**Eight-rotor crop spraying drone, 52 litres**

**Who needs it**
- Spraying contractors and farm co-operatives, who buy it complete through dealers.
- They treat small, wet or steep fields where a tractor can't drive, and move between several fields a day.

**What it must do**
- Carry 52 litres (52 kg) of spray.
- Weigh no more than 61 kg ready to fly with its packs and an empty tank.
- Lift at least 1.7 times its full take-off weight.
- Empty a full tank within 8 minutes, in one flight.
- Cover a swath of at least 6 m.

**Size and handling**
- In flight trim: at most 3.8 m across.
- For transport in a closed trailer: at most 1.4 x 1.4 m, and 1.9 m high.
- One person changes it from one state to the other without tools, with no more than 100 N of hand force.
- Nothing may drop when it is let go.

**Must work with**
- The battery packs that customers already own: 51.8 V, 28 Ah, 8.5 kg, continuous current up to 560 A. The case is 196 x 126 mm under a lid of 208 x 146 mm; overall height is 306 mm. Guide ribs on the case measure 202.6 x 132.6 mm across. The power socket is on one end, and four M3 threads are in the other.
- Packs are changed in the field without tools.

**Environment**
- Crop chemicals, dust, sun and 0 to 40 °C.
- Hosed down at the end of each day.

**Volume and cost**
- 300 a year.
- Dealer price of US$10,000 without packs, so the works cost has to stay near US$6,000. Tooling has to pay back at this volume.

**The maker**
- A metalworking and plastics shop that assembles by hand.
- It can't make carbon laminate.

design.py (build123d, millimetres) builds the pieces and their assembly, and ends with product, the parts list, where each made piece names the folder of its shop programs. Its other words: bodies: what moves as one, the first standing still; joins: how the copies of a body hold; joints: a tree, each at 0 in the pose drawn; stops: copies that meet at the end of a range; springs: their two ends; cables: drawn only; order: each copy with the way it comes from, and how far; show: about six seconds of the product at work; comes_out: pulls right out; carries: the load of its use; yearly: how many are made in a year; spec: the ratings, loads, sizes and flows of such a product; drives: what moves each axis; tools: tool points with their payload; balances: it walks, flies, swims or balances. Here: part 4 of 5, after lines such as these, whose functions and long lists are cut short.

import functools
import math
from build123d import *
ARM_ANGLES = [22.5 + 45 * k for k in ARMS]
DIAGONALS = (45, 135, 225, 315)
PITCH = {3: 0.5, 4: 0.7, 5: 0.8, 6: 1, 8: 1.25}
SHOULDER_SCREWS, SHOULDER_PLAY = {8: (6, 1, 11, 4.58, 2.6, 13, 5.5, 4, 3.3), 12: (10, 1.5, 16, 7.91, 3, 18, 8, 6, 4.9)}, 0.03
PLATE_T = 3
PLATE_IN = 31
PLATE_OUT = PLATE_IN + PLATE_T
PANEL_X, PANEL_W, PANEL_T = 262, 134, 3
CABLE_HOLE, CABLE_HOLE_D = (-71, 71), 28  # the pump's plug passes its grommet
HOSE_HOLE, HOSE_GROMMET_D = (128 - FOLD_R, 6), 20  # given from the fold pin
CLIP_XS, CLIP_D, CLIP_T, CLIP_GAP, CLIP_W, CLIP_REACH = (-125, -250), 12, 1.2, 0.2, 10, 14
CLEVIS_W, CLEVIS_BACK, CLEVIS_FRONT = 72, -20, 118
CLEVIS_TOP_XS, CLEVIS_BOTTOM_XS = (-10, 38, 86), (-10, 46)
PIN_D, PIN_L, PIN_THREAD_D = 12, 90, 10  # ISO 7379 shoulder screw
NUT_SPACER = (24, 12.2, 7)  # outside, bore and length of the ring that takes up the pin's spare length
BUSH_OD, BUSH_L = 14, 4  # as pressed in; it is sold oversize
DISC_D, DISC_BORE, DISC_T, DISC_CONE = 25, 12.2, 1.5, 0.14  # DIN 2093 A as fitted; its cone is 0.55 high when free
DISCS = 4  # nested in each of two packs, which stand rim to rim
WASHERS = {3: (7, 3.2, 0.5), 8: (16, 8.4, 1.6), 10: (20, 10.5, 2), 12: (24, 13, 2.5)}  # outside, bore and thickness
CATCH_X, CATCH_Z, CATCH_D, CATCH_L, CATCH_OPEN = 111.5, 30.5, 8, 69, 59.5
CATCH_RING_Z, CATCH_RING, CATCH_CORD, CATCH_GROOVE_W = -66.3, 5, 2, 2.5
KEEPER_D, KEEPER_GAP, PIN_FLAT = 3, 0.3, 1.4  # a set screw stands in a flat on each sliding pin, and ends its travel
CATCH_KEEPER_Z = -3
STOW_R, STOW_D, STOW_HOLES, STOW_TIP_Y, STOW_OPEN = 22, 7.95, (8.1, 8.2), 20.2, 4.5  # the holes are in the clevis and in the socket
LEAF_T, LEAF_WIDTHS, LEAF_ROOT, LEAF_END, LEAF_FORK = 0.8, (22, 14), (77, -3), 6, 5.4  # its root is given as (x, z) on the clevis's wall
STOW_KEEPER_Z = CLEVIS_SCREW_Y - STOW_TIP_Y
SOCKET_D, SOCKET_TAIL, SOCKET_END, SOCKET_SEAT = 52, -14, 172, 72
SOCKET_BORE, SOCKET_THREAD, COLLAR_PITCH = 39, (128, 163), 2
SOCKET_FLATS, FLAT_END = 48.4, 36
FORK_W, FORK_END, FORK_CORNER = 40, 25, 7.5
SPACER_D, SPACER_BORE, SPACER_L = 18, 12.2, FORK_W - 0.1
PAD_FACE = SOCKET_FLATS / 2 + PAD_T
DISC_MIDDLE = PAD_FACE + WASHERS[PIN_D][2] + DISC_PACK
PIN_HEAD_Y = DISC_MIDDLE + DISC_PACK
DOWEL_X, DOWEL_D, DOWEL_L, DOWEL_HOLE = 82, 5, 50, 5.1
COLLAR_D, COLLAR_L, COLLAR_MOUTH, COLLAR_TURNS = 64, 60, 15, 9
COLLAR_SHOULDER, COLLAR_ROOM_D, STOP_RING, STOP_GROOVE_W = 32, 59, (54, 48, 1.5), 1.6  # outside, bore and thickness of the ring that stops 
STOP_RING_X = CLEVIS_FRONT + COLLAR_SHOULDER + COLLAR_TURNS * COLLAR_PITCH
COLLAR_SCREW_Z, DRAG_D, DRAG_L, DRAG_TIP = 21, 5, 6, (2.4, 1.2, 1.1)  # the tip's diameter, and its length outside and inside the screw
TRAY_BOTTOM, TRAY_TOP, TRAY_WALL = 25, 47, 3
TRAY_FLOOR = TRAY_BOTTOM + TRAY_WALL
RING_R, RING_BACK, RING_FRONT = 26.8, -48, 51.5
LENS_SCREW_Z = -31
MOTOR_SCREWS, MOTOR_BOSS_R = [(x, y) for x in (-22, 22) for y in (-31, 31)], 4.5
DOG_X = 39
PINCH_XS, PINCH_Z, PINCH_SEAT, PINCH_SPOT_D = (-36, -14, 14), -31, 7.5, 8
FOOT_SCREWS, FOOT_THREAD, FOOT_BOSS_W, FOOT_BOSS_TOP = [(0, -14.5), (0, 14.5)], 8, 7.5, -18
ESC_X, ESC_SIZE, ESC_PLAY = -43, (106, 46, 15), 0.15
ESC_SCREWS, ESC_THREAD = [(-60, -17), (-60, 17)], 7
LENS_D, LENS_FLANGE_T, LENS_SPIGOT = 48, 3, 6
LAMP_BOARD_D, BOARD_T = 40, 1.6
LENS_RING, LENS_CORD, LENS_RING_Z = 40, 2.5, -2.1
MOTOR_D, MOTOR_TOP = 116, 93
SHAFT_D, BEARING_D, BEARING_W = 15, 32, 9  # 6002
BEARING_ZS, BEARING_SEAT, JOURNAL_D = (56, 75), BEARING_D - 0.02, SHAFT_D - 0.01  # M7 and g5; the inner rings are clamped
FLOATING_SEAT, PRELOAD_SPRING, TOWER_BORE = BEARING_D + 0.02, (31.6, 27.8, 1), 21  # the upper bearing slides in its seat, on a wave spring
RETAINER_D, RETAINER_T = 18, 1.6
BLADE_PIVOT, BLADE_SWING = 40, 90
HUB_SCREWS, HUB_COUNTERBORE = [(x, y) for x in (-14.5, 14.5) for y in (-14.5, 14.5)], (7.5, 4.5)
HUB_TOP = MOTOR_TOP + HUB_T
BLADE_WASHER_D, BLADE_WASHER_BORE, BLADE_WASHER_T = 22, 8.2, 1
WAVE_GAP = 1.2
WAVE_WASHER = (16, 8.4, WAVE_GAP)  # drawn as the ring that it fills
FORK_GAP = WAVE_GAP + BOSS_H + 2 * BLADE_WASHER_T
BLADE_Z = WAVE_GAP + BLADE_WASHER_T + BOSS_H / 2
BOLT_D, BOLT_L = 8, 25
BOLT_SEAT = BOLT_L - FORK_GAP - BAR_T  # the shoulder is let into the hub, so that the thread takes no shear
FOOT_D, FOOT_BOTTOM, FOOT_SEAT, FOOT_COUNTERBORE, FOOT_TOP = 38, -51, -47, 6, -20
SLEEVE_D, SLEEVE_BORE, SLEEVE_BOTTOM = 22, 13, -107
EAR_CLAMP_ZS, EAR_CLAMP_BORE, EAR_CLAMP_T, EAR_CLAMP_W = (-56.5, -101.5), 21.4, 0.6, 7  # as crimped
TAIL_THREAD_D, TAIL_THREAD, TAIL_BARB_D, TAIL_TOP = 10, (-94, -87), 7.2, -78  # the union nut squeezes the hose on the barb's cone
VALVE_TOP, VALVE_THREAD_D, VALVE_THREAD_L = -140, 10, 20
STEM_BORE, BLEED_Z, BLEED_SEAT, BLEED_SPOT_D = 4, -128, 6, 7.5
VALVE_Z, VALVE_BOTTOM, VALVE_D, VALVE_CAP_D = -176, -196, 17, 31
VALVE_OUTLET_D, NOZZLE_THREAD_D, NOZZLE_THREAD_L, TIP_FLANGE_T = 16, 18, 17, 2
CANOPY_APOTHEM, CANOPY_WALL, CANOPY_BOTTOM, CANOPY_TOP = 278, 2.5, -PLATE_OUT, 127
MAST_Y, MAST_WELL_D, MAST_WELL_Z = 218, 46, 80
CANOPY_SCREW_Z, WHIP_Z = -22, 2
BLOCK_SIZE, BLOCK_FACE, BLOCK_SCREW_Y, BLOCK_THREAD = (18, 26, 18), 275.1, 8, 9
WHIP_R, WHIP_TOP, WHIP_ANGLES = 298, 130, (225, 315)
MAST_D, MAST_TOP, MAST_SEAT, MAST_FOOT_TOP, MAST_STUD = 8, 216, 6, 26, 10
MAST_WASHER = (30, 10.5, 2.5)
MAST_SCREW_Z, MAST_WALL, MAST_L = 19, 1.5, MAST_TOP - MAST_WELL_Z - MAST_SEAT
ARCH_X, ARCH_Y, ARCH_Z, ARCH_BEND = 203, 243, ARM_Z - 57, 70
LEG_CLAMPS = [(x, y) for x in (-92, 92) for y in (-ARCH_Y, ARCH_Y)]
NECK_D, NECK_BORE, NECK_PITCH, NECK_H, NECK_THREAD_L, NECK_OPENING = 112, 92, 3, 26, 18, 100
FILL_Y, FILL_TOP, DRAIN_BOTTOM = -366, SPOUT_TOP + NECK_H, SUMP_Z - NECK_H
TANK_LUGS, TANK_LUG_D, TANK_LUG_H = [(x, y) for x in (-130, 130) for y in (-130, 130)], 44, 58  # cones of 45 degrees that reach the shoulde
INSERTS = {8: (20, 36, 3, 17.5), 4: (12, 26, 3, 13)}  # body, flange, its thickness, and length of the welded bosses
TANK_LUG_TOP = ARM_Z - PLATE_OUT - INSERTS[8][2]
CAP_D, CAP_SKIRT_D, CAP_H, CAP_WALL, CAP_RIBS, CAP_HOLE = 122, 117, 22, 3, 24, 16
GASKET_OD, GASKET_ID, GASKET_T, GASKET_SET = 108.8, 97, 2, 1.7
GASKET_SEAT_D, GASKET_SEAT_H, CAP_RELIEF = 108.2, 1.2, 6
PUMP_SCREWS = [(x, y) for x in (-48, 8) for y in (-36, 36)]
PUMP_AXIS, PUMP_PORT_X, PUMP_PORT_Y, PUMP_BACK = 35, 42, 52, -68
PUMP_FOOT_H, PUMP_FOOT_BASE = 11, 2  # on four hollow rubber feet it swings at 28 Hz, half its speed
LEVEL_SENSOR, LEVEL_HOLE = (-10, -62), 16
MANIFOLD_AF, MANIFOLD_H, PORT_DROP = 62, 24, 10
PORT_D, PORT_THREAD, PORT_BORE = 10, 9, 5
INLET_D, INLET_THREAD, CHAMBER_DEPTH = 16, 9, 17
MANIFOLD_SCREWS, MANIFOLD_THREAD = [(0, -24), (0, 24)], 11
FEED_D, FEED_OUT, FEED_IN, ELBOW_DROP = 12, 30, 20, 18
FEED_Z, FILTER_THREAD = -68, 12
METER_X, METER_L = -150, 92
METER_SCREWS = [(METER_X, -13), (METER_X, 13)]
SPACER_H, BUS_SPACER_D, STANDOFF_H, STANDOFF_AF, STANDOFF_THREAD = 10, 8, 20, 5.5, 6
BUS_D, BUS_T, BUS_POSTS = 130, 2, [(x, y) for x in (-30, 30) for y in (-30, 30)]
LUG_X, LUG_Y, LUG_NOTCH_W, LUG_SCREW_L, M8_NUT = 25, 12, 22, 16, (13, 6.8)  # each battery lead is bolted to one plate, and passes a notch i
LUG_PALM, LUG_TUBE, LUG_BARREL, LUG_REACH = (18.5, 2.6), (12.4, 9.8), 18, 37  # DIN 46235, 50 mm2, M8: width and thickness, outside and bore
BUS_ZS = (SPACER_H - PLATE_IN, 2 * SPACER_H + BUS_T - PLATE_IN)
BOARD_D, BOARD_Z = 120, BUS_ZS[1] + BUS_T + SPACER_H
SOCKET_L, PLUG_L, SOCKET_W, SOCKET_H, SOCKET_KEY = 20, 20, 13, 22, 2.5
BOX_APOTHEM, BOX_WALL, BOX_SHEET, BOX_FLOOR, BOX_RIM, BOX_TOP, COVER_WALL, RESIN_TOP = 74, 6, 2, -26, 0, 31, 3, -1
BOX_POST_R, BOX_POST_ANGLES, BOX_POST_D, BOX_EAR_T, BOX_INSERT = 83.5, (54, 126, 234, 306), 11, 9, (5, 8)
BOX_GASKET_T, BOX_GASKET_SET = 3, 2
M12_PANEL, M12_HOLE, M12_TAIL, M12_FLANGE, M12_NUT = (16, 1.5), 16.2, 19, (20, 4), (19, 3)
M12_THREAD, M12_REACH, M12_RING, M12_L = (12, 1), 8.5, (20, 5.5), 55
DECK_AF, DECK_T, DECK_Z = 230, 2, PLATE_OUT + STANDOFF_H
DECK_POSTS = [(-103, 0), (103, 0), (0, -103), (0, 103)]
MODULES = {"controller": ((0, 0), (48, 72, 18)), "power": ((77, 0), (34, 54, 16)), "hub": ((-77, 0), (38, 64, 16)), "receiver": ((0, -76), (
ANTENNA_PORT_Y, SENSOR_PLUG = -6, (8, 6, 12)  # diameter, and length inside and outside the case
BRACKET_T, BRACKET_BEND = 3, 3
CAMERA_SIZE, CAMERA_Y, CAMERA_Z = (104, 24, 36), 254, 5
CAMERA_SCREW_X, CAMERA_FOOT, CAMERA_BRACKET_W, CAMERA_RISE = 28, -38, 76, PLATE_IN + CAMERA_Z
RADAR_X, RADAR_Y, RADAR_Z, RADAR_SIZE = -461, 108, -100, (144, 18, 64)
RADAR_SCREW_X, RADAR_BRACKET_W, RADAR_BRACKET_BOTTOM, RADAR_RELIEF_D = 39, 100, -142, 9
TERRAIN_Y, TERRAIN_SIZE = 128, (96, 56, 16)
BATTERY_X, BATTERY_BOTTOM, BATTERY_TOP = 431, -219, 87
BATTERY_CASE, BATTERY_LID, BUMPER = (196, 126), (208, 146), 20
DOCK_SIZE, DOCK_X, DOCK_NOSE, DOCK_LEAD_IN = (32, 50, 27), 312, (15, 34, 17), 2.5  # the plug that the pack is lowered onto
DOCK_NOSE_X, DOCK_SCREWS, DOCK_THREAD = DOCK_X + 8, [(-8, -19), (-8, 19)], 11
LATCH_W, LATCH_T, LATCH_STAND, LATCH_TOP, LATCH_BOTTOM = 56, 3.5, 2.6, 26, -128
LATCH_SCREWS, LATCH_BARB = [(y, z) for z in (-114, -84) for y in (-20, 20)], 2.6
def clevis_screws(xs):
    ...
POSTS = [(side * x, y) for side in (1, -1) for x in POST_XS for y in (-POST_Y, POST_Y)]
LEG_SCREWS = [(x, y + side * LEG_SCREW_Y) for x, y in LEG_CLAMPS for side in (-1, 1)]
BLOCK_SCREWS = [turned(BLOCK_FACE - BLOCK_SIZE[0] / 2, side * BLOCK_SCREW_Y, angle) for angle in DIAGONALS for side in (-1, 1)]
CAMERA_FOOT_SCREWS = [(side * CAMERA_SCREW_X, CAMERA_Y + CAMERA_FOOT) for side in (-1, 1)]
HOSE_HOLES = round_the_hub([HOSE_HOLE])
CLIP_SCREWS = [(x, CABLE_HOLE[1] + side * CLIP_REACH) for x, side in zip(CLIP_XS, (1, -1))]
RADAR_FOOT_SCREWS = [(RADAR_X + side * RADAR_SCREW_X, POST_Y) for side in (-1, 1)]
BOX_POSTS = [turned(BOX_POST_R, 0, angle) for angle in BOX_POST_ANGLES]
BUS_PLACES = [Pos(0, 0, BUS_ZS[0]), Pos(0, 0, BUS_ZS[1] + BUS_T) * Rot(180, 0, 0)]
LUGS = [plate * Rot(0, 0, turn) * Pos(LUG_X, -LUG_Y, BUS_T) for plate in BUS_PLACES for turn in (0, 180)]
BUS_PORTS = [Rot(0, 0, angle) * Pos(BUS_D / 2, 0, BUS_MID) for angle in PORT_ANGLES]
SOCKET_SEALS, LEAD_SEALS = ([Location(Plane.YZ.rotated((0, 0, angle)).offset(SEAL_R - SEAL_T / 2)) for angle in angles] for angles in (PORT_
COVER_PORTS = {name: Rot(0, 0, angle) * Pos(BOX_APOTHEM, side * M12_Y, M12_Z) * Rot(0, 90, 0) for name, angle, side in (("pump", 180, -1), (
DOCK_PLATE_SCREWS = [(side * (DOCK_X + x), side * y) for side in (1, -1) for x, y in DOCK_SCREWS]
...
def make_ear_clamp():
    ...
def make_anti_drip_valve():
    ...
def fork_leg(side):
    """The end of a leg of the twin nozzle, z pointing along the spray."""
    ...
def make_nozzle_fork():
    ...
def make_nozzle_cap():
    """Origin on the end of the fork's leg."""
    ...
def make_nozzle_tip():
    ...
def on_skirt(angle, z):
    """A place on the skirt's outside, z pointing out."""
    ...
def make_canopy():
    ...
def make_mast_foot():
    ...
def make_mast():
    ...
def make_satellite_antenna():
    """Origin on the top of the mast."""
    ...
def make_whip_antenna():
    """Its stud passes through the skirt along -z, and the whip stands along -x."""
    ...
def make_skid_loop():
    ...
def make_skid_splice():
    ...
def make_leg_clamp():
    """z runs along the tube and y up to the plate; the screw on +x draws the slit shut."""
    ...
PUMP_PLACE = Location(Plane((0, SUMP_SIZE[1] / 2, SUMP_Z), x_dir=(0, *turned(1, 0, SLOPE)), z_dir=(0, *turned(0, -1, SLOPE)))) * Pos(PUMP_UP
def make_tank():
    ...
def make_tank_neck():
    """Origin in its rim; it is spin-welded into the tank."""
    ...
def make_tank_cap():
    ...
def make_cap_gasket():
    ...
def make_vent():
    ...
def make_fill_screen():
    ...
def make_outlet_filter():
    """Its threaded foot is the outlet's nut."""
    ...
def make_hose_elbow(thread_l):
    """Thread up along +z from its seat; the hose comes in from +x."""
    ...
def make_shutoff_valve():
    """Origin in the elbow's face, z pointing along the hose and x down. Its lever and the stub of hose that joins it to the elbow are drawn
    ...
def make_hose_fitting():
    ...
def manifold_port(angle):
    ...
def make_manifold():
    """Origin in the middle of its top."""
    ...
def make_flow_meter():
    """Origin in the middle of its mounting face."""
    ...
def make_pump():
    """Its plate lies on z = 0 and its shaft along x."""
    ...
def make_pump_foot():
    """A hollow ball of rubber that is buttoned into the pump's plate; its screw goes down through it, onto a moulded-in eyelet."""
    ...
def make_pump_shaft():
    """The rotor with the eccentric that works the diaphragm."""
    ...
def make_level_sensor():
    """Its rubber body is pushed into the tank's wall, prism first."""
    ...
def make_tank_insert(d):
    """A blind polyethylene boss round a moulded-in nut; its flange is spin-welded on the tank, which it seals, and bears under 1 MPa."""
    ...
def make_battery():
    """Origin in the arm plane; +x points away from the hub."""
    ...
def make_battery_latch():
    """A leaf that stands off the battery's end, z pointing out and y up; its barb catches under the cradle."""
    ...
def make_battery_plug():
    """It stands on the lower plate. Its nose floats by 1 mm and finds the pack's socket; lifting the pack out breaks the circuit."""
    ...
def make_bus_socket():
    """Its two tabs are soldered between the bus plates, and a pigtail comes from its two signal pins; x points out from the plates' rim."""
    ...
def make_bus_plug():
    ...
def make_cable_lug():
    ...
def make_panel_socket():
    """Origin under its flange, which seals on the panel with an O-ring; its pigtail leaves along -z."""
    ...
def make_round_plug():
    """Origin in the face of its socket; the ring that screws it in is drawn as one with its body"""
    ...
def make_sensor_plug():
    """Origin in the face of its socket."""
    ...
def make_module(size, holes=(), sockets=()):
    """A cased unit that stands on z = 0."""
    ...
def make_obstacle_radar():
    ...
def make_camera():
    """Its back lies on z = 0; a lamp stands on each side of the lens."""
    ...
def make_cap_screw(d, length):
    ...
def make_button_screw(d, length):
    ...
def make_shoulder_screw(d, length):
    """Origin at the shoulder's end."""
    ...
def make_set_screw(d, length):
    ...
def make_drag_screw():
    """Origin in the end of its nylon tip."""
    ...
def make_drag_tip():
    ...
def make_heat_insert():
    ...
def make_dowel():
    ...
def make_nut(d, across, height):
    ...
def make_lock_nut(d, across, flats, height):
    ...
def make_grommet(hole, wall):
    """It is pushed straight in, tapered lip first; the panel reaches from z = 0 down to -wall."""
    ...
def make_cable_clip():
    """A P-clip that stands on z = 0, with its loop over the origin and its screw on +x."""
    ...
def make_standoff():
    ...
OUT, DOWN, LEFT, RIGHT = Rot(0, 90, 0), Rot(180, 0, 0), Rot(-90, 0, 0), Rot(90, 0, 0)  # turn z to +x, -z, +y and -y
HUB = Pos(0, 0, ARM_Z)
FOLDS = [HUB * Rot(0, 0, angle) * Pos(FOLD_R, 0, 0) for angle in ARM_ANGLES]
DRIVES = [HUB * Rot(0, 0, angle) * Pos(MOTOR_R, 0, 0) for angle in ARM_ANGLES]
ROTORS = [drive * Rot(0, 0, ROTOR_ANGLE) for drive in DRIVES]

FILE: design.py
PIVOTS = [[rotor * Rot(0, 0, turn) * Pos(BLADE_PIVOT, 0, HUB_TOP) for turn in (90, -90)] for rotor in ROTORS]
SPINS = [-1, 1] * 4  # 1 is anticlockwise from above
CATCHES = [fold * Pos(CATCH_X, 0, CATCH_Z) * (LEFT * Rot(0, 0, 180), RIGHT)[k // 2 % 2] * Pos(0, 0, CLEVIS_W / 2) for k, fold in enumerate(FOLDS)]
STOWS = [fold * Pos(STOW_X, STOW_TIP_Y, STOW_Z) * LEFT * Rot(0, 0, 180) for fold in FOLDS]
DISC_PLACES = [*[DOWN * Pos(0, 0, k * DISC_T) for k in reversed(range(DISCS))], *[Pos(0, 0, k * DISC_T) for k in range(DISCS)]]
COLLARS = [fold * Pos(CLEVIS_FRONT, 0, 0) * OUT for fold in FOLDS]
LAMPS = [drive * Pos(RING_FRONT, 0, 0) * OUT for drive in DRIVES]
NOZZLES = [[drive * fork_leg(side) for side in (-1, 1)] for drive in DRIVES]
SIDES = [HUB, HUB * Rot(0, 0, 180)]
BATTERIES = [side * Pos(BATTERY_X, 0, 0) for side in SIDES]
LATCHES = [battery * Pos(BATTERY_CASE[0] / 2, 0, 0) * OUT * Rot(0, 0, 90) for battery in BATTERIES]
NECKS = [Pos(0, FILL_Y, FILL_TOP), Pos(0, 0, DRAIN_BOTTOM) * DOWN]
OUTLET = Pos(0, 0, DRAIN_BOTTOM - GASKET_SET - CAP_WALL) * Rot(0, 0, 60)
SHUTOFF = OUTLET * Pos(FEED_OUT, 0, -ELBOW_DROP) * OUT
PUMP_FEET = [PUMP_PLACE * Pos(x, y, INSERTS[4][2]) for x, y in PUMP_SCREWS]
PUMP = PUMP_PLACE * Pos(0, 0, INSERTS[4][2] + PUMP_FOOT_H)
PUMP_SHAFT = PUMP * Pos(PUMP_BACK + 4, 0, PUMP_AXIS) * OUT
MANIFOLD = HUB * Pos(0, 0, -PLATE_OUT)
INLET = MANIFOLD * Pos(0, 0, -MANIFOLD_H) * Rot(0, 0, 180)
CLIPS = [HUB * Pos(x, CABLE_HOLE[1], -PLATE_OUT) * DOWN * Rot(0, 0, math.copysign(90, CABLE_HOLE[1] - y)) for x, y in CLIP_SCREWS]
MAST_FOOT = HUB * Pos(0, MAST_Y, MAST_WELL_Z)
WHIPS = [HUB * on_skirt(angle, WHIP_Z) for angle in WHIP_ANGLES]
CAMERA = HUB * Pos(0, CAMERA_Y, CAMERA_Z) * LEFT
OBSTACLE_RADAR = HUB * Pos(RADAR_X, RADAR_Y, RADAR_Z) * LEFT
TERRAIN_RADAR = HUB * Pos(RADAR_X, TERRAIN_Y, RADAR_BRACKET_BOTTOM) * DOWN
DECK_PLACES = {name: HUB * Pos(*at, DECK_Z + DECK_T) for name, (at, _) in MODULES.items()}
SATELLITE_PORT = Pos(0, MODULES["controller"][1][1] / 2, 9) * LEFT
ANTENNA_PORTS = [Pos(side * MODULES["receiver"][1][0] / 2, ANTENNA_PORT_Y, 9) * Rot(0, 90 * side, 0) for side in (-1, 1)]

if __name__ == "__main__":
    m3x6, m3x8, m3x10, m3x40 = (make_button_screw(3, length) for length in (6, 8, 10, 40))
    m4x8, m4x10, m4x12, m4x16, m4x40, m5x12, m6x12, m8x16 = (make_button_screw(*size) for size in ((4, 8), (4, 10), (4, 12), (4, 16), (4, 40), (5, 12), (6, 12), (8, 16)))
    cap3x5, cap3x16, cap4x12, cap4x16, cap4x30 = (make_cap_screw(*size) for size in ((3, 5), (3, 16), (4, 12), (4, 16), (4, 30)))
    m4_nut, m8_nut, m10_nut = make_lock_nut(4, 7, 3.2, 5), make_nut(8, *M8_NUT), make_lock_nut(10, 16, 8.4, 11.4)
    m3_washer, m8_washer, m10_washer, m12_washer = (make_ring(*WASHERS[d]) for d in (3, 8, 10, 12))
    post, panel, block, bus, standoff, spacer = make_cradle_post(), make_side_panel(), make_canopy_block(), make_bus_plate(), make_standoff(), make_ring(BUS_SPACER_D, 3.2, SPACER_H)
    arm_socket, arm_plug, socket_seal, lead_seal, lug, lug_screw = make_bus_socket(), make_bus_plug(), make_socket_seal(), make_lead_seal(), make_cable_lug(), make_button_screw(8, LUG_SCREW_L)
    panel_socket, panel_nut, round_plug = make_panel_socket(), make_nut(M12_PANEL[0], *M12_NUT), make_round_plug()
    clevis, socket, collar, pin, bush, catch, tube = make_hinge_clevis(), make_arm_socket(), make_lock_collar(), make_shoulder_screw(PIN_D, PIN_L), make_hinge_bush(), make_catch_pin(), make_arm_tube()
    pad, hinge_spacer, nut_spacer, disc, dowel, catch_ring = make_friction_pad(), make_hinge_spacer(), make_nut_spacer(), make_disc_spring(), make_dowel(), make_o_ring(CATCH_RING, CATCH_CORD)
    dog, drag_screw, drag_tip = make_set_screw(4, 6), make_drag_screw(), make_drag_tip()
    stow_pin, leaf, short_keeper, long_keeper, stop_ring = make_stow_pin(), make_stow_spring(), make_set_screw(KEEPER_D, 4), make_set_screw(KEEPER_D, 6), make_ring(*STOP_RING)
    grommet, clip, heat_insert, sensor_plug = make_grommet(HOSE_GROMMET_D, PLATE_T), make_cable_clip(), make_heat_insert(), make_sensor_plug()
    phase_plug, preload_spring, hose_nut, ear_clamp = make_phase_plug(), make_ring(*PRELOAD_SPRING), make_hose_nut(), make_ear_clamp()
    mount, lid, esc, lens, lamp, seal = make_motor_mount(), make_mount_lid(), make_speed_controller(), make_lamp_lens(), make_lamp_board(), make_o_ring(LENS_RING, LENS_CORD)
    base, stator, winding, magnets, flux, bell, shaft = make_motor_base(), make_stator(), make_winding(), make_magnet_ring(), make_flux_ring(), make_motor_bell(), make_motor_shaft()
    inner, outer, bearing_spacer, retainer = make_bearing_inner(), make_bearing_outer(), make_bearing_spacer(), make_ring(RETAINER_D, 6.4, RETAINER_T)
    hub, bar, bolt, washer = make_propeller_hub(), make_propeller_bar(), make_shoulder_screw(BOLT_D, BOLT_L), make_blade_washer()
    blade_cw, blade_ccw, blade_bush, wave_washer = make_blade_cw(), make_blade_ccw(), make_blade_bush(), make_ring(*WAVE_WASHER)
    foot, sleeve, stem, valve, fork, nozzle_cap, tip = make_nozzle_foot(), make_nozzle_sleeve(), make_nozzle_stem(), make_anti_drip_valve(), make_nozzle_fork(), make_nozzle_cap(), make_nozzle_tip()
    loop, splice, leg_clamp = make_skid_loop(), make_skid_splice(), make_leg_clamp()
    tank_neck, tank_cap, gasket = make_tank_neck(), make_tank_cap(), make_cap_gasket()
    big_insert, small_insert, pump_foot, fitting = make_tank_insert(8), make_tank_insert(4), make_pump_foot(), make_hose_fitting()
    battery, latch, battery_plug, whip, whip_nut = make_battery(), make_battery_latch(), make_battery_plug(), make_whip_antenna(), make_nut(6, 10, 3)
    assembly = Compound(children=[
        HUB * Pos(0, 0, -PLATE_OUT) * make_lower_plate(),  # Lower plate-1
        HUB * Pos(0, 0, PLATE_IN) * make_upper_plate(),  # Upper plate-1
        *[HUB * Pos(x, y, 0) * post for x, y in POSTS],  # Cradle post
        *[HUB * Pos(x, y, 0) * way * Pos(0, 0, PLATE_OUT) * m4x12 for way in (DOWN, Location()) for x, y in POSTS],  # Post screw
        *[side * Pos(PANEL_X - PANEL_T / 2, 0, 0) * OUT * Rot(0, 0, 90) * panel for side in SIDES],  # Side panel
        *[HUB * Rot(0, 0, angle) * Pos(BLOCK_FACE - BLOCK_SIZE[0] / 2, 0, -PLATE_IN) * block for angle in DIAGONALS],  # Canopy block
        *[HUB * Pos(x, y, -PLATE_OUT) * DOWN * m3x8 for x, y in BLOCK_SCREWS],  # Block screw
        *[Rot(0, 0, turn) * loop for turn in (0, 180)],  # Skid loop
        *[Pos(0, y, ARCH_Z) * OUT * splice for y in (-ARCH_Y, ARCH_Y)],  # Skid splice
        *[Pos(x, y, ARCH_Z) * OUT * Rot(0, 0, 90) * leg_clamp for x, y in LEG_CLAMPS],  # Leg clamp
        *[HUB * Pos(x, y, -PLATE_IN) * m4x12 for x, y in LEG_SCREWS[0::2]],  # Clamp screw
        *[HUB * Pos(x, y, -PLATE_IN) * m4x40 for x, y in LEG_SCREWS[1::2]],  # Leg screw
        *[fold * clevis for fold in FOLDS],  # Hinge clevis
        *[fold * Pos(x, y, -PLATE_OUT) * DOWN * m5x12 for fold in FOLDS for x, y in clevis_screws(CLEVIS_BOTTOM_XS)],  # Lower clevis screw
        *[fold * Pos(x, y, PLATE_OUT) * m5x12 for fold in FOLDS for x, y in clevis_screws(CLEVIS_TOP_XS)],  # Upper clevis screw
        *[fold * way * Pos(0, 0, SOCKET_FLATS / 2) * pad for fold in FOLDS for way in (LEFT, RIGHT)],  # Friction pad
        *[fold * LEFT * Pos(0, 0, PAD_FACE) * m12_washer for fold in FOLDS],  # Spring seat
        *[fold * LEFT * Pos(0, 0, DISC_MIDDLE) * place * disc for fold in FOLDS for place in DISC_PLACES],  # Friction spring
        *[fold * LEFT * Pos(0, 0, PIN_HEAD_Y - PIN_L) * pin for fold in FOLDS],  # Hinge pin
        *[fold * RIGHT * Pos(0, 0, PAD_FACE) * nut_spacer for fold in FOLDS],  # Nut spacer
        *[fold * RIGHT * Pos(0, 0, PAD_FACE + NUT_SPACER[2]) * m10_washer for fold in FOLDS],  # Hinge washer
        *[fold * RIGHT * Pos(0, 0, PAD_FACE + NUT_SPACER[2] + WASHERS[PIN_THREAD_D][2]) * m10_nut for fold in FOLDS],  # Hinge nut
        *[place * catch for place in CATCHES],  # Catch pin
        *[place * Pos(0, 0, CATCH_RING_Z) * catch_ring for place in CATCHES],  # Catch ring
        *[place * Pos(0, CATCH_D / 2 - PIN_FLAT + KEEPER_GAP + 4, CATCH_KEEPER_Z) * LEFT * short_keeper for place in CATCHES],  # Catch keeper
        *[place * stow_pin for place in STOWS],  # Stow pin
        *[place * Pos(0, STOW_D / 2 - PIN_FLAT + KEEPER_GAP + 6, STOW_KEEPER_Z) * LEFT * long_keeper for place in STOWS],  # Stow keeper
        *[fold * LEAF_PLACE * leaf for fold in FOLDS],  # Stow spring
        *[fold * place * Pos(0, 0, LEAF_T) * m4x8 for fold in FOLDS for place in LEAF_SCREWS],  # Stow screw
        *[fold * OUT * socket for fold in FOLDS],  # Arm socket
        *[fold * way * Pos(0, 0, (FORK_W + SOCKET_FLATS) / 4 - BUSH_L / 2) * bush for fold in FOLDS for way in (LEFT, RIGHT)],  # Hinge bush
        *[fold * LEFT * Pos(0, 0, -SPACER_L / 2) * hinge_spacer for fold in FOLDS],  # Hinge spacer
        *[place * collar for place in COLLARS],  # Lock collar
        *[fold * Pos(STOP_RING_X, 0, 0) * OUT * stop_ring for fold in FOLDS],  # Collar stop
        *[place * Pos(SOCKET_D / 2, 0, COLLAR_SCREW_Z) * OUT * drag_screw for place in COLLARS],  # Collar screw
        *[place * Pos(SOCKET_D / 2, 0, COLLAR_SCREW_Z) * OUT * drag_tip for place in COLLARS],  # Collar screw tip
        *[drive * tube for drive in DRIVES],  # Arm tube
        *[fold * Pos(DOWEL_X, 0, -DOWEL_L / 2) * dowel for fold in FOLDS],  # Arm dowel
        *[drive * mount for drive in DRIVES],  # Motor mount
        *[drive * Pos(x, -PINCH_SEAT, PINCH_Z) * RIGHT * cap4x16 for drive in DRIVES for x in PINCH_XS],  # Pinch screw
        *[drive * Pos(DOG_X, -RING_R, 0) * RIGHT * dog for drive in DRIVES],  # Locating screw
        *[drive * Pos(ESC_X, 0, TRAY_FLOOR) * esc for drive in DRIVES],  # Speed controller
        *[drive * Pos(x, y, TRAY_BOTTOM) * DOWN * m3x8 for drive in DRIVES for x, y in ESC_SCREWS],  # Controller screw
        *[drive * Pos(0, 0, TRAY_TOP) * lid for drive in DRIVES],  # Mount lid
        *[place * lens for place in LAMPS],  # Lamp lens
        *[place * Pos(0, 0, -LENS_SPIGOT - BOARD_T) * lamp for place in LAMPS],  # Lamp board
        *[place * Pos(0, 0, LENS_RING_Z) * seal for place in LAMPS],  # Lens seal
        *[place * Pos(-LENS_SCREW_Z, 0, LENS_FLANGE_T) * m3x10 for place in LAMPS],  # Lens screw
        *[drive * base for drive in DRIVES],  # Motor base
        *[drive * Pos(x, y, TRAY_BOTTOM) * DOWN * cap4x30 for drive in DRIVES for x, y in MOTOR_SCREWS],  # Motor screw
        *[drive * stator for drive in DRIVES],  # Stator
        *[drive * winding for drive in DRIVES],  # Winding
        *[drive * phase_plug for drive in DRIVES],  # Phase plug
        *[drive * Pos(0, 0, BEARING_ZS[1] - PRELOAD_SPRING[2]) * preload_spring for drive in DRIVES],  # Preload spring
        *[drive * Pos(0, 0, z) * outer for drive in DRIVES for z in BEARING_ZS],  # Bearing outer ring
        *[rotor * Pos(0, 0, z) * inner for rotor in ROTORS for z in BEARING_ZS],  # Bearing inner ring
        *[rotor * Pos(0, 0, BEARING_ZS[0] + BEARING_W) * bearing_spacer for rotor in ROTORS],  # Bearing spacer
        *[rotor * bell for rotor in ROTORS],  # Motor bell
        *[rotor * flux for rotor in ROTORS],  # Flux ring
        *[rotor * magnets for rotor in ROTORS],  # Magnet ring
        *[rotor * shaft for rotor in ROTORS],  # Motor shaft
        *[rotor * Pos(0, 0, BEARING_ZS[0] - RETAINER_T) * retainer for rotor in ROTORS],  # Shaft retainer
        *[rotor * Pos(0, 0, BEARING_ZS[0] - RETAINER_T) * DOWN * m6x12 for rotor in ROTORS],  # Retainer screw
        *[rotor * Pos(0, 0, MOTOR_TOP) * hub for rotor in ROTORS],  # Propeller hub
        *[rotor * Pos(x, y, HUB_TOP - HUB_COUNTERBORE[1]) * cap4x12 for rotor in ROTORS for x, y in HUB_SCREWS],  # Hub screw
        *[rotor * Pos(0, 0, HUB_TOP) * bar for rotor in ROTORS],  # Propeller bar
        *[pivot * Pos(0, 0, -BOLT_SEAT) * bolt for pair in PIVOTS for pivot in pair],  # Blade bolt
        *[pivot * Pos(0, 0, z) * washer for pair in PIVOTS for pivot in pair for z in (WAVE_GAP, FORK_GAP - BLADE_WASHER_T)],  # Blade washer
        *[pivot * wave_washer for pair in PIVOTS for pivot in pair],  # Wave washer
        *[pivot * Pos(0, 0, BLADE_Z) * blade_bush for pair in PIVOTS for pivot in pair],  # Blade bush
        *[pivot * Pos(0, 0, BLADE_Z) * blade_cw for pair in PIVOTS[0::2] for pivot in pair],  # Blade CW
        *[pivot * Pos(0, 0, BLADE_Z) * blade_ccw for pair in PIVOTS[1::2] for pivot in pair],  # Blade CCW
        *[drive * foot for drive in DRIVES],  # Nozzle foot
        *[drive * Pos(x, y, FOOT_SEAT) * DOWN * cap3x16 for drive in DRIVES for x, y in FOOT_SCREWS],  # Foot screw
        *[drive * Pos(0, 0, SLEEVE_BOTTOM) * sleeve for drive in DRIVES],  # Nozzle sleeve
        *[drive * stem for drive in DRIVES],  # Nozzle stem
        *[drive * hose_nut for drive in DRIVES],  # Hose nut
        *[drive * Pos(0, 0, z) * Rot(0, 0, 90) * ear_clamp for drive in DRIVES for z in EAR_CLAMP_ZS],  # Sleeve clamp
        *[drive * Pos(BLEED_SEAT, 0, BLEED_Z) * OUT * m3_washer for drive in DRIVES],  # Bleed seal
        *[drive * Pos(BLEED_SEAT + WASHERS[3][2], 0, BLEED_Z) * OUT * cap3x5 for drive in DRIVES],  # Bleed screw
        *[drive * valve for drive in DRIVES],  # Anti-drip valve
        *[drive * fork for drive in DRIVES],  # Nozzle fork
        *[place * nozzle_cap for pair in NOZZLES for place in pair],  # Nozzle cap
        *[place * tip for pair in NOZZLES for place in pair],  # Nozzle tip
        Location() * make_tank(),  # Tank-1
        *[neck * tank_neck for neck in NECKS],  # Tank neck
        *[Pos(x, y, TANK_LUG_TOP) * big_insert for x, y in TANK_LUGS],  # Tank insert
        *[HUB * Pos(x, y, -PLATE_IN) * m8x16 for x, y in TANK_LUGS],  # Tank bolt
        *[neck * Pos(0, 0, GASKET_SET) * tank_cap for neck in NECKS],  # Tank cap
        *[neck * Pos(0, 0, (GASKET_SET - GASKET_T) / 2) * gasket for neck in NECKS],  # Cap gasket
        NECKS[0] * Pos(0, 0, GASKET_SET) * make_vent(),  # Vent-1
        NECKS[0] * make_fill_screen(),  # Fill screen-1
        OUTLET * Pos(0, 0, CAP_WALL) * make_outlet_filter(),  # Outlet filter-1
        OUTLET * make_hose_elbow(CAP_WALL + FILTER_THREAD),  # Drain elbow-1
        SHUTOFF * make_shutoff_valve(),  # Outlet valve-1
        INLET * make_hose_elbow(INLET_THREAD - 1),  # Inlet elbow-1
        *[PUMP_PLACE * Pos(x, y, 0) * small_insert for x, y in PUMP_SCREWS],  # Pump insert
        PUMP * make_pump(),  # Pump-1
        PUMP_SHAFT * make_pump_shaft(),  # Pump shaft-1
        *[place * pump_foot for place in PUMP_FEET],  # Pump foot
        *[place * Pos(0, 0, PUMP_FOOT_BASE) * m4x12 for place in PUMP_FEET],  # Pump screw
        PUMP_PLACE * Pos(*LEVEL_SENSOR, 0) * make_level_sensor(),  # Level sensor-1
        MANIFOLD * make_manifold(),  # Manifold-1
        *[MANIFOLD * manifold_port(angle) * fitting for angle in ARM_ANGLES],  # Hose fitting
        MANIFOLD * Pos(METER_X, 0, 0) * make_flow_meter(),  # Flow meter-1
        *[HUB * Pos(x, y, -PLATE_IN) * m4x12 for x, y in MANIFOLD_SCREWS + METER_SCREWS],  # Manifold screw
        HUB * make_bus_tray(),  # Bus tray-1
        HUB * make_bus_potting(),  # Bus potting-1
        HUB * Pos(0, 0, BOX_RIM + (BOX_GASKET_SET - BOX_GASKET_T) / 2) * make_bus_gasket(),  # Bus gasket-1
        HUB * make_bus_cover(),  # Bus cover-1
        *[HUB * Pos(x, y, z) * way * heat_insert for z, way in ((-PLATE_IN, DOWN), (BOX_RIM, Location())) for x, y in BOX_POSTS],  # Tray insert
        *[HUB * Pos(x, y, -PLATE_OUT) * DOWN * m4x10 for x, y in BOX_POSTS],  # Tray screw
        *[HUB * Pos(x, y, BOX_RIM + BOX_EAR_T) * m4x16 for x, y in BOX_POSTS],  # Cover screw
        *[HUB * COVER_PORTS[name] * panel_socket for name in ("pump", "module")],  # Supply socket
        HUB * COVER_PORTS["controller"] * panel_socket,  # Signal socket-1
        *[HUB * port * Pos(0, 0, -COVER_WALL) * DOWN * panel_nut for port in COVER_PORTS.values()],  # Socket nut
        *[HUB * COVER_PORTS[name] * Pos(0, 0, M12_FLANGE[1]) * round_plug for name in ("pump", "module")],  # Supply plug
        HUB * COVER_PORTS["controller"] * Pos(0, 0, M12_FLANGE[1]) * round_plug,  # Signal plug-1
        *[HUB * Pos(x, y, z + BUS_T) * spacer for z in BUS_ZS for x, y in BUS_POSTS],  # Bus spacer
        *[HUB * place * bus for place in BUS_PLACES],  # Bus plate
        *[HUB * port * arm_socket for port in BUS_PORTS],  # Arm power socket
        *[HUB * port * Pos(SOCKET_L, 0, 0) * arm_plug for port in BUS_PORTS],  # Arm power plug
        *[HUB * place * socket_seal for place in SOCKET_SEALS],  # Socket seal
        *[HUB * place * lead_seal for place in LEAD_SEALS],  # Lead seal
        *[HUB * place * lug for place in LUGS],  # Cable lug
        *[HUB * place * Pos(0, 0, -BUS_T) * DOWN * lug_screw for place in LUGS],  # Lug screw
        *[HUB * place * Pos(0, 0, LUG_PALM[1]) * m8_washer for place in LUGS],  # Lug washer
        *[HUB * place * Pos(0, 0, LUG_PALM[1] + WASHERS[8][2]) * m8_nut for place in LUGS],  # Lug nut
        HUB * Pos(0, 0, BOARD_Z) * make_distribution_board(),  # Distribution board-1
        *[HUB * Pos(x, y, BOARD_Z + BOARD_T) * m3x40 for x, y in BUS_POSTS],  # Bus screw
        *[HUB * Pos(x, y, -PLATE_IN) * grommet for x, y in HOSE_HOLES],  # Plate grommet
        HUB * Pos(*CABLE_HOLE, -PLATE_IN) * make_grommet(CABLE_HOLE_D, PLATE_T),  # Loom grommet-1
        *[place * clip for place in CLIPS],  # Cable clip

        *[place * Pos(CLIP_REACH, 0, 2 * CLIP_T + CLIP_GAP) * m4x12 for place in CLIPS],  # Clip screw
        *[HUB * Pos(x, y, -PLATE_IN) * m4_nut for x, y in CLIP_SCREWS],  # Clip nut
        *[HUB * Pos(x, y, PLATE_OUT) * standoff for x, y in DECK_POSTS],  # Deck standoff
        HUB * Pos(0, 0, DECK_Z) * make_deck(),  # Deck-1
        *[HUB * Pos(x, y, DECK_Z + DECK_T) * m3x6 for x, y in DECK_POSTS],  # Deck screw
        DECK_PLACES["controller"] * make_module(MODULES["controller"][1], sockets=[SATELLITE_PORT]),  # Flight controller-1
        DECK_PLACES["power"] * make_module(MODULES["power"][1]),  # Power module-1
        DECK_PLACES["hub"] * make_module(MODULES["hub"][1]),  # Signal hub-1
        DECK_PLACES["receiver"] * make_module(MODULES["receiver"][1], sockets=ANTENNA_PORTS),  # Receiver-1
        DECK_PLACES["controller"] * SATELLITE_PORT * sensor_plug,  # Satellite plug-1
        *[DECK_PLACES["receiver"] * port * sensor_plug for port in ANTENNA_PORTS],  # Antenna plug
        HUB * Pos(0, CAMERA_Y, -PLATE_IN) * make_camera_bracket(),  # Camera bracket-1
        CAMERA * make_camera(),  # Camera-1
        *[CAMERA * Pos(side * CAMERA_SCREW_X, 0, -BRACKET_T) * DOWN * m3x10 for side in (-1, 1)],  # Camera screw
        HUB * Pos(RADAR_X, RADAR_Y, -PLATE_OUT) * make_radar_bracket(),  # Radar bracket-1
        OBSTACLE_RADAR * make_obstacle_radar(),  # Obstacle radar-1
        TERRAIN_RADAR * make_module(TERRAIN_SIZE, (-RADAR_SCREW_X, RADAR_SCREW_X)),  # Terrain radar-1
        *[place * Pos(side * RADAR_SCREW_X, 0, -BRACKET_T) * DOWN * m4x10 for place in (TERRAIN_RADAR, OBSTACLE_RADAR) for side in (-1, 1)],  # Radar screw
        *[HUB * Pos(x, y, BRACKET_T - PLATE_IN) * m4x12 for x, y in CAMERA_FOOT_SCREWS],  # Bracket screw
        *[HUB * Pos(x, y, -PLATE_OUT - BRACKET_T) * DOWN * m4x12 for x, y in RADAR_FOOT_SCREWS],  # Bracket screw
        *[HUB * Pos(x, y, -PLATE_OUT) * DOWN * m4_nut for x, y in CAMERA_FOOT_SCREWS],  # Bracket nut
        *[HUB * Pos(x, y, -PLATE_IN) * m4_nut for x, y in RADAR_FOOT_SCREWS],  # Bracket nut
        HUB * make_canopy(),  # Canopy-1
        *[HUB * on_skirt(angle, CANOPY_SCREW_Z) * Pos(0, 0, 0.04) * m3x10 for angle in DIAGONALS],  # Canopy screw
        MAST_FOOT * make_mast_foot(),  # Mast foot-1
        MAST_FOOT * Pos(0, 0, -CANOPY_WALL) * DOWN * make_ring(*MAST_WASHER),  # Mast washer-1
        MAST_FOOT * Pos(0, 0, -CANOPY_WALL - MAST_WASHER[2]) * DOWN * make_nut(MAST_STUD, 16, 5),  # Mast nut-1
        MAST_FOOT * Pos(0, 0, MAST_SEAT) * make_mast(),  # Mast-1
        MAST_FOOT * Pos(MAST_D / 2 + 6, 0, MAST_SCREW_Z) * OUT * make_cap_screw(3, 6),  # Mast screw-1
        HUB * Pos(0, MAST_Y, MAST_TOP) * make_satellite_antenna(),  # Satellite antenna-1
        *[place * Pos(0, 0, 0.06) * whip for place in WHIPS],  # Whip antenna
        *[place * Pos(0, 0, -CANOPY_WALL - 0.07) * DOWN * whip_nut for place in WHIPS],  # Whip nut
        *[place * battery for place in BATTERIES],  # Battery
        *[place * latch for place in LATCHES],  # Battery latch
        *[place * Pos(x, y, LATCH_STAND + LATCH_T - 2) * m3x10 for place in LATCHES for x, y in LATCH_SCREWS],  # Latch screw
        *[side * Pos(DOCK_X, 0, -PLATE_IN) * battery_plug for side in SIDES],  # Battery plug
        *[HUB * Pos(x, y, -PLATE_OUT) * DOWN * m4x12 for x, y in DOCK_PLATE_SCREWS],  # Plug screw
    ])


# ---- The product


def at(place, x=0, y=0, z=0):
    return [round(v, 3) for v in (place * Pos(x, y, z)).position]


def way(place, x=0, y=0, z=0):
    return [round(v, 6) for v in (place * Pos(x, y, z)).position - place.position]


def of(name, k, each=1):
    """The copies of a piece that belong to arm k."""
    return [f"{name}-{k * each + i + 1}" for i in range(each)]


def every(name, count):
    return of(name, 0, count)


def blade_of(k, i):
    return of("Blade CCW" if SPINS[k] > 0 else "Blade CW", k // 2, 2)[i]


def thread(male, d, pitch, start, end):
    return {"male": male, "d": d, "pitch": pitch, "from": list(start), "to": list(end)}


def axial(male, d, pitch, start, end):
    return thread(male, d, pitch, (0, 0, start), (0, 0, end))


def made(folder, material, finish, **more):
    return {"folder": folder, "material": material, "finish": finish, **more}


def bought(name, material, finish, grams, **more):
    return {"bought": name, "material": material, "finish": finish, "grams": grams, **more}


def screw(name, finish="stainless steel"):
    return {"bought": name, "material": "stainless steel A2", "finish": finish}


def shoulder_screw(d, length, finish, grams):
    m, pitch, tail, _, neck_l = SHOULDER_SCREWS[d][:5]
    return bought(f"shoulder screw {d} x {length}, M{m}, ISO 7379, 12.9, zinc flake", "alloy steel 42CrMo4", finish, grams, threads=[axial(True, m, pitch, -neck_l, -tail)])


ALLOY, HARD_ALLOY, SHEET_ALLOY = "aluminium 6061-T6", "aluminium 7075-T6", "aluminium 5052-H32"
BLACK_ANODISED = "black anodised"
BLACK, BLACK_PLASTIC, YELLOW_PAINT, YELLOW_PLASTIC, GREEN_PLASTIC = "#1e1e20 paint", "#1c1c1e plastic", "#f5d818 paint", "#f5d818 plastic", "#4fe85e plastic"
MOTOR = "frameless outrunner motor 10020, 95 KV, 36 slots, 42 poles, 60 V 5 kW"
PUMP_NAME = "brushless motor 60 V 150 W with driver and diaphragm pump head, 8 L/min, 6 bar, 12 mm push-in ports"
BEARING, DRAG_SCREW = "BEARING 6002", "set screw with nylon tip M5 x 6, socket 2.5"
M12_KINDS = {"Supply": "4 pins, 250 V, 4 A", "Signal": "12 pins, 30 V, 1.5 A"}
RADAR_THREADS = [thread(False, 4, 0.7, (x, 0, 0), (x, 0, 8)) for x in (-RADAR_SCREW_X, RADAR_SCREW_X)]

PIECES = {
    "Lower plate": made("lower_plate", HARD_ALLOY, BLACK_ANODISED),
    "Upper plate": made("upper_plate", HARD_ALLOY, BLACK_ANODISED),
    "Deck": made("deck", HARD_ALLOY, BLACK_ANODISED),
    "Cradle post": made("cradle_post", ALLOY, "aluminium"),
    "Side panel": made("side_panel", "ASA", YELLOW_PLASTIC),
    "Canopy block": made("canopy_block", ALLOY, "aluminium"),
    "Skid loop": made("skid_loop", ALLOY, BLACK),
    "Skid splice": made("skid_splice", HARD_ALLOY, "aluminium"),
    "Leg clamp": made("leg_clamp", ALLOY, BLACK_ANODISED),
    "Hinge clevis": made("hinge_clevis", ALLOY, "aluminium"),
    "Friction pad": made("friction_pad", "phenolic laminate", "#4a3020 plastic"),
    "Hinge spacer": made("hinge_spacer", ALLOY, "aluminium"),
    "Nut spacer": made("nut_spacer", ALLOY, "aluminium"),
    "Catch pin": made("catch_pin", "stainless steel 420", "stainless steel"),
    "Stow pin": made("stow_pin", "stainless steel 420", "stainless steel"),
    "Stow spring": made("stow_spring", "stainless spring steel 301", "stainless steel", flexible=True),
    "Arm socket": made("arm_socket", ALLOY, BLACK_ANODISED, threads=[axial(True, SOCKET_D, COLLAR_PITCH, *SOCKET_THREAD)]),
    "Lock collar": made("lock_collar", ALLOY, BLACK_ANODISED, threads=[axial(False, SOCKET_D, COLLAR_PITCH, COLLAR_MOUTH, COLLAR_SHOULDER)]),
    "Motor mount": made("motor_mount", "aluminium A380", YELLOW_PAINT),
    "Mount lid": made("mount_lid", SHEET_ALLOY, YELLOW_PAINT),
    "Lamp lens": made("lamp_lens", "PC", "#3ddc4a plastic"),
    "Lamp board": made("lamp_board", "FR4", "green"),
    "Motor base": made("motor_base", ALLOY, YELLOW_PAINT),
    "Motor bell": made("motor_bell", ALLOY, YELLOW_PAINT),
    "Flux ring": made("flux_ring", "mild steel S235", YELLOW_PAINT),
    "Motor shaft": made("motor_shaft", "stainless steel 420", "stainless steel"),
    "Bearing spacer": made("bearing_spacer", "stainless steel 303", "stainless steel"),
    "Blade washer": made("blade_washer", "acetal (POM)", BLACK_PLASTIC),
    "Propeller hub": made("propeller_hub", HARD_ALLOY, BLACK_ANODISED),
    "Propeller bar": made("propeller_bar", HARD_ALLOY, BLACK_ANODISED),
    "Blade CW": made("blade_cw", "PBT-GF30", "#3a3a3c plastic"),
    "Blade CCW": made("blade_ccw", "PBT-GF30", "#3a3a3c plastic"),
    "Nozzle foot": made("nozzle_foot", "acetal (POM)", BLACK_PLASTIC),
    "Nozzle sleeve": made("nozzle_sleeve", "rubber EPDM", "black rubber"),
    "Nozzle stem": made("nozzle_stem", ALLOY, BLACK_ANODISED, threads=[axial(True, VALVE_THREAD_D, 1, VALVE_TOP - VALVE_THREAD_L, VALVE_TOP - 1.5), axial(True, TAIL_THREAD_D, 1, TAIL_THREAD[0] + 1.5, TAIL_THREAD[1])]),
    "Tank": made("tank", "HDPE", "#dcdcde plastic"),
    "Tank neck": made("tank_neck", "HDPE", "#dcdcde plastic", threads=[axial(True, NECK_D, NECK_PITCH, -2, -NECK_THREAD_L)]),
    "Tank cap": made("tank_cap", "PP", GREEN_PLASTIC, threads=[axial(False, NECK_D, NECK_PITCH, CAP_WALL - CAP_H, -GASKET_SEAT_H - CAP_RELIEF)]),
    "Cap gasket": made("cap_gasket", "rubber EPDM", "black rubber"),
    "Manifold": made("manifold", "acetal (POM)", BLACK_PLASTIC),
    "Bus plate": made("bus_plate", "copper", "tin"),
    "Bus tray": made("bus_tray", "PA12", BLACK_PLASTIC),
    "Bus cover": made("bus_cover", "PA12", BLACK_PLASTIC),
    "Bus gasket": made("bus_gasket", "foam", "black rubber"),  # closed-cell EPDM
    "Socket seal": made("socket_seal", "rubber EPDM", "black rubber"),
    "Lead seal": made("lead_seal", "rubber EPDM", "black rubber"),
    "Distribution board": made("distribution_board", "FR4", "black"),  # both boards are lacquered after their test
    "Camera bracket": made("camera_bracket", SHEET_ALLOY, BLACK),
    "Radar bracket": made("radar_bracket", SHEET_ALLOY, BLACK),
    "Canopy": made("canopy", "ASA", YELLOW_PLASTIC),
    "Mast foot": made("mast_foot", ALLOY, "aluminium", threads=[axial(True, MAST_STUD, 1, -11, -2)]),
    "Mast": made("mast", ALLOY, "aluminium"),
    "Battery latch": made("battery_latch", "acetal (POM)", "#6a6a6c plastic"),
    "Arm tube": bought("roll-wrapped carbon tube 45 x 41 x 1016, ground 0.1 under, cut and drilled", "carbon fibre", "#232325 plastic", 415),
    "Hinge pin": shoulder_screw(PIN_D, PIN_L, "zinc steel", 102),
    "Hinge bush": bought("plain bush 12 x 14 x 4, plastic", "filled pa6 with solid lubricant", "dark grey plastic", 0.2),
    "Friction spring": bought("disc spring DIN 2093 A, 25 x 12.2 x 1.5, 2930 N, zinc flake", "spring steel", "zinc steel", 4.4),
    "Collar screw": bought(DRAG_SCREW, "steel, 45H", "blackened steel", 0.47, threads=[axial(True, DRAG_D, PITCH[DRAG_D], DRAG_TIP[1], DRAG_L)]),
    "Collar screw tip": bought(DRAG_SCREW, "pa66", "white plastic", 0.012),
    "Catch ring": {"bought": "ORING 5x2"},
    "Collar stop": bought("spiral retaining ring for a 49 mm shaft, 48 x 54 x 1.5, stainless", "stainless spring steel 301", "stainless steel", 5.5, flexible=True),
    "Phase plug": bought("three-pole bullet plug 5.5 mm, 150 A, with floating pins in a sealing body", "silicone with gilt copper contacts", "black rubber", 12),
    "Preload spring": bought("wave spring washer for a 32 mm bearing seat, free height 2.5, 80 N at 1 mm", "stainless spring steel 301", "stainless steel", 0.5, flexible=True),
    "Wave washer": bought("wave spring washer 8.4 x 16, three waves, free height 2.7, 100 N at 1.2 mm", "stainless spring steel 301", "stainless steel", 0.3),
    "Blade bush": bought("plain bush 8 x 12 x 15, sintered bronze", "sintered bronze", "bronze", 6),
    "Hose nut": bought("knurled union nut M10 x 1 for 8 x 6 tube, 10 bar", "stainless steel 316", "stainless steel", 5, threads=[axial(False, TAIL_THREAD_D, 1, TAIL_THREAD[0] + 2, TAIL_THREAD[1] + 2)]),
    "Sleeve clamp": bought("stepless ear clamp 19.4 to 22.6, 7 x 0.6, black", "stainless steel 304", "blackened steel", 2.6, flexible=True),
    "Bus potting": bought("soft polyurethane potting resin, V0", "polyurethane", "black rubber", 310),
    "Tray insert": {"bought": "INSERT M4x8"},
    "Speed controller": bought("potted sensorless motor driver, 65 V, 110 A, 150 A peak, with phase sockets and lamp output", "potted board on an aluminium base", BLACK_PLASTIC, 140,
                               threads=[thread(False, 3, 0.5, (x - ESC_X, y, 0), (x - ESC_X, y, ESC_THREAD)) for x, y in ESC_SCREWS]),
    "Stator": bought(MOTOR, "laminated silicon steel", "steel", 520),
    "Winding": bought(MOTOR, "copper, varnished", "copper", 240),
    "Magnet ring": bought(MOTOR, "neodymium magnets", "nickel", 170),
    "Bearing outer ring": {"bought": BEARING},
    "Bearing inner ring": {"bought": BEARING},
    "Shaft retainer": bought("large washer ISO7093 M6, 18 x 1.6, stainless", "stainless steel 304", "stainless steel", 2.8),
    "Lens seal": {"bought": "ORING 40x2.5"},
    "Blade bolt": shoulder_screw(BOLT_D, BOLT_L, "blackened steel", 17),
    "Anti-drip valve": bought("nozzle body with diaphragm check valve, 0.7 bar, and thread seals", "PA6-GF30", BLACK_PLASTIC, 28,
                              threads=[axial(False, VALVE_THREAD_D, 1, VALVE_TOP, VALVE_TOP - VALVE_THREAD_L - 1), axial(True, VALVE_OUTLET_D, 1.5, VALVE_BOTTOM, VALVE_BOTTOM - 10)]),
    "Nozzle fork": bought("twin nozzle adapter, 84 degrees", "PA6-GF30", BLACK_PLASTIC, 24,
                          threads=[axial(False, VALVE_OUTLET_D, 1.5, VALVE_BOTTOM, VALVE_BOTTOM - 11), *[thread(True, NOZZLE_THREAD_D, 1.5, at(fork_leg(side)), at(fork_leg(side), z=-NOZZLE_THREAD_L - 2)) for side in (-1, 1)]]),
    "Nozzle cap": bought("winged nozzle cap M18 x 1.5", "acetal (POM)", "#1c1a96 plastic", 7, threads=[axial(False, NOZZLE_THREAD_D, 1.5, -NOZZLE_THREAD_L, 0)]),
    "Nozzle tip": bought("flat fan spray tip 110-015, 0.5 L/min", "acetal (POM)", "#14a878 plastic", 1),
    **{name: bought(f"spin-weld boss, {INSERTS[d][1]} mm flange, with a moulded-in blind hexagon nut M{d} of stainless steel", "HDPE", "#dcdcde plastic", grams,
                    threads=[axial(False, d, PITCH[d], INSERTS[d][2], INSERTS[d][2] + 1 - INSERTS[d][3])]) for name, d, grams in (("Tank insert", 8, 19), ("Pump insert", 4, 5))},
    "Pump foot": bought("hollow pump foot 20 x 16 with an M4 eyelet, 40 Shore, 5 N/mm, for a 14 mm hole", "rubber EPDM", "black rubber", 2.5),
    "Vent": bought("umbrella vent valve for a 16 mm hole", "rubber EPDM", GREEN_PLASTIC, 3),
    "Fill screen": bought("basket strainer 92 mm, 20 mesh", "PP", "white plastic", 18),
    "Outlet filter": bought("suction strainer M16 x 1.5, 50 mesh", "PP", "white plastic", 13, threads=[axial(False, INLET_D, 1.5, 0, FILTER_THREAD)]),
    "Drain elbow": bought("swivelling push-in bulkhead elbow M16 x 1.5 with face seal, 12 mm tube, 10 bar", "acetal (POM)", "white plastic", 17, threads=[axial(True, INLET_D, 1.5, 0, CAP_WALL + FILTER_THREAD)]),
    "Inlet elbow": bought("push-in elbow M16 x 1.5 with face seal, 12 mm tube, 10 bar", "acetal (POM)", "white plastic", 16, threads=[axial(True, INLET_D, 1.5, 0, INLET_THREAD - 1)]),
    "Hose fitting": bought("push-in fitting M10 x 1 with face seal, 8 mm tube, straight, 10 bar", "acetal (POM)", "white plastic", 4, threads=[axial(True, PORT_D, 1, 0, 1 - PORT_THREAD)]),
    "Outlet valve": bought("push-in ball valve with lever, 12 mm tube, 10 bar, with a stub of tube", "acetal (POM)", "white plastic", 30),
    "Pump": bought(PUMP_NAME, "PA6-GF30", BLACK_PLASTIC, 480),
    "Pump shaft": bought(PUMP_NAME, "steel", "steel", 150),
    "Flow meter": bought("turbine flow meter, 0.5 to 12 L/min, 5 V, 12 mm push-in ports", "PA6-GF30", BLACK_PLASTIC, 70, threads=[thread(False, 4, 0.7, (0, y, 0), (0, y, -11)) for _, y in METER_SCREWS]),
    "Level sensor": bought("optical level sensor, 5 V, push-in body for a 16 mm hole", "rubber EPDM", "black rubber", 8),
    "Bus spacer": bought("nylon spacer 8 x 3.2 x 10", "PA6", "white plastic", 0.5),
    "Bus screw": bought("nylon button-head screw M3 x 40", "PA6", "white plastic", 0.35, threads=[axial(True, 3, 0.5, 0, -40)]),
    "Plate grommet": bought("push-in grommet 20 x 17, for a 3 mm panel", "rubber EPDM", "black rubber", 1),
    "Loom grommet": bought("push-in grommet 28 x 25, for a 3 mm panel", "rubber EPDM", "black rubber", 1.5),
    **{f"{use} socket": bought(f"circular connector M12 A, {rating}, panel, front mount, IP67, with a 200 mm pigtail and its board plug", "brass, nickel plated", "nickel", 24,
                               threads=[axial(True, *M12_PANEL, 0, 5 - M12_TAIL), axial(False, *M12_THREAD, M12_FLANGE[1], M12_FLANGE[1] - M12_REACH - 0.5)]) for use, rating in M12_KINDS.items()},
    **{f"{use} plug": bought(f"circular cable plug M12 A, {rating}, straight, IP67", "PA66 with a brass ring", BLACK_PLASTIC, 23, threads=[axial(True, *M12_THREAD, 0, -M12_REACH)]) for use, rating in M12_KINDS.items()},
    "Socket nut": bought("panel nut M16 x 1.5, 19 across flats", "brass, nickel plated", "nickel", 2.8, threads=[axial(False, *M12_PANEL, 0, M12_NUT[1])]),
    "Antenna plug": bought("push-on coaxial plug, sealed", "brass", "brass", 3),
    "Satellite plug": bought("keyed push-pull plug, 6 poles, sealed", "PA6 with gilt brass contacts", BLACK_PLASTIC, 2),
    "Cable clip": bought("nylon P-clip 12 mm, 10 wide, M4, black", "pa6", BLACK_PLASTIC, 0.95, flexible=True),
    "Mast washer": bought("large washer ISO7093 M10, 30 x 2.5, stainless", "stainless steel 304", "stainless steel", 12),
    "Bleed seal": {"bought": "NYLON M3"},
    "Deck standoff": bought("male-female hexagon standoff M3 x 20 + 6, 5.5 across flats, brass", "brass", "brass", 4.4,
                            threads=[axial(True, 3, 0.5, -0.75, -STANDOFF_THREAD), axial(False, 3, 0.5, STANDOFF_H, STANDOFF_H - STANDOFF_THREAD)]),
    "Arm power socket": bought("keyed and sealed power socket, two poles of 150 A and two signal pins with a pigtail", "PA6 with gilt copper contacts", "#f0b010 plastic", 14),
    "Arm power plug": bought("keyed and sealed power plug with latch, two poles of 150 A and two signal pins", "PA6 with gilt copper contacts", "#f0b010 plastic", 13),
    "Cable lug": bought("tubular cable lug 50 mm2, M8, crimped on its lead", "copper, tinned", "tin", 17),
    "Battery plug": bought("floating blind-mate battery plug, anti-spark, 500 A, with screw terminals", "PA6 with gilt copper contacts", BLACK_PLASTIC, 120,
                           threads=[thread(False, 4, 0.7, (x, y, 0), (x, y, DOCK_THREAD)) for x, y in DOCK_SCREWS]),
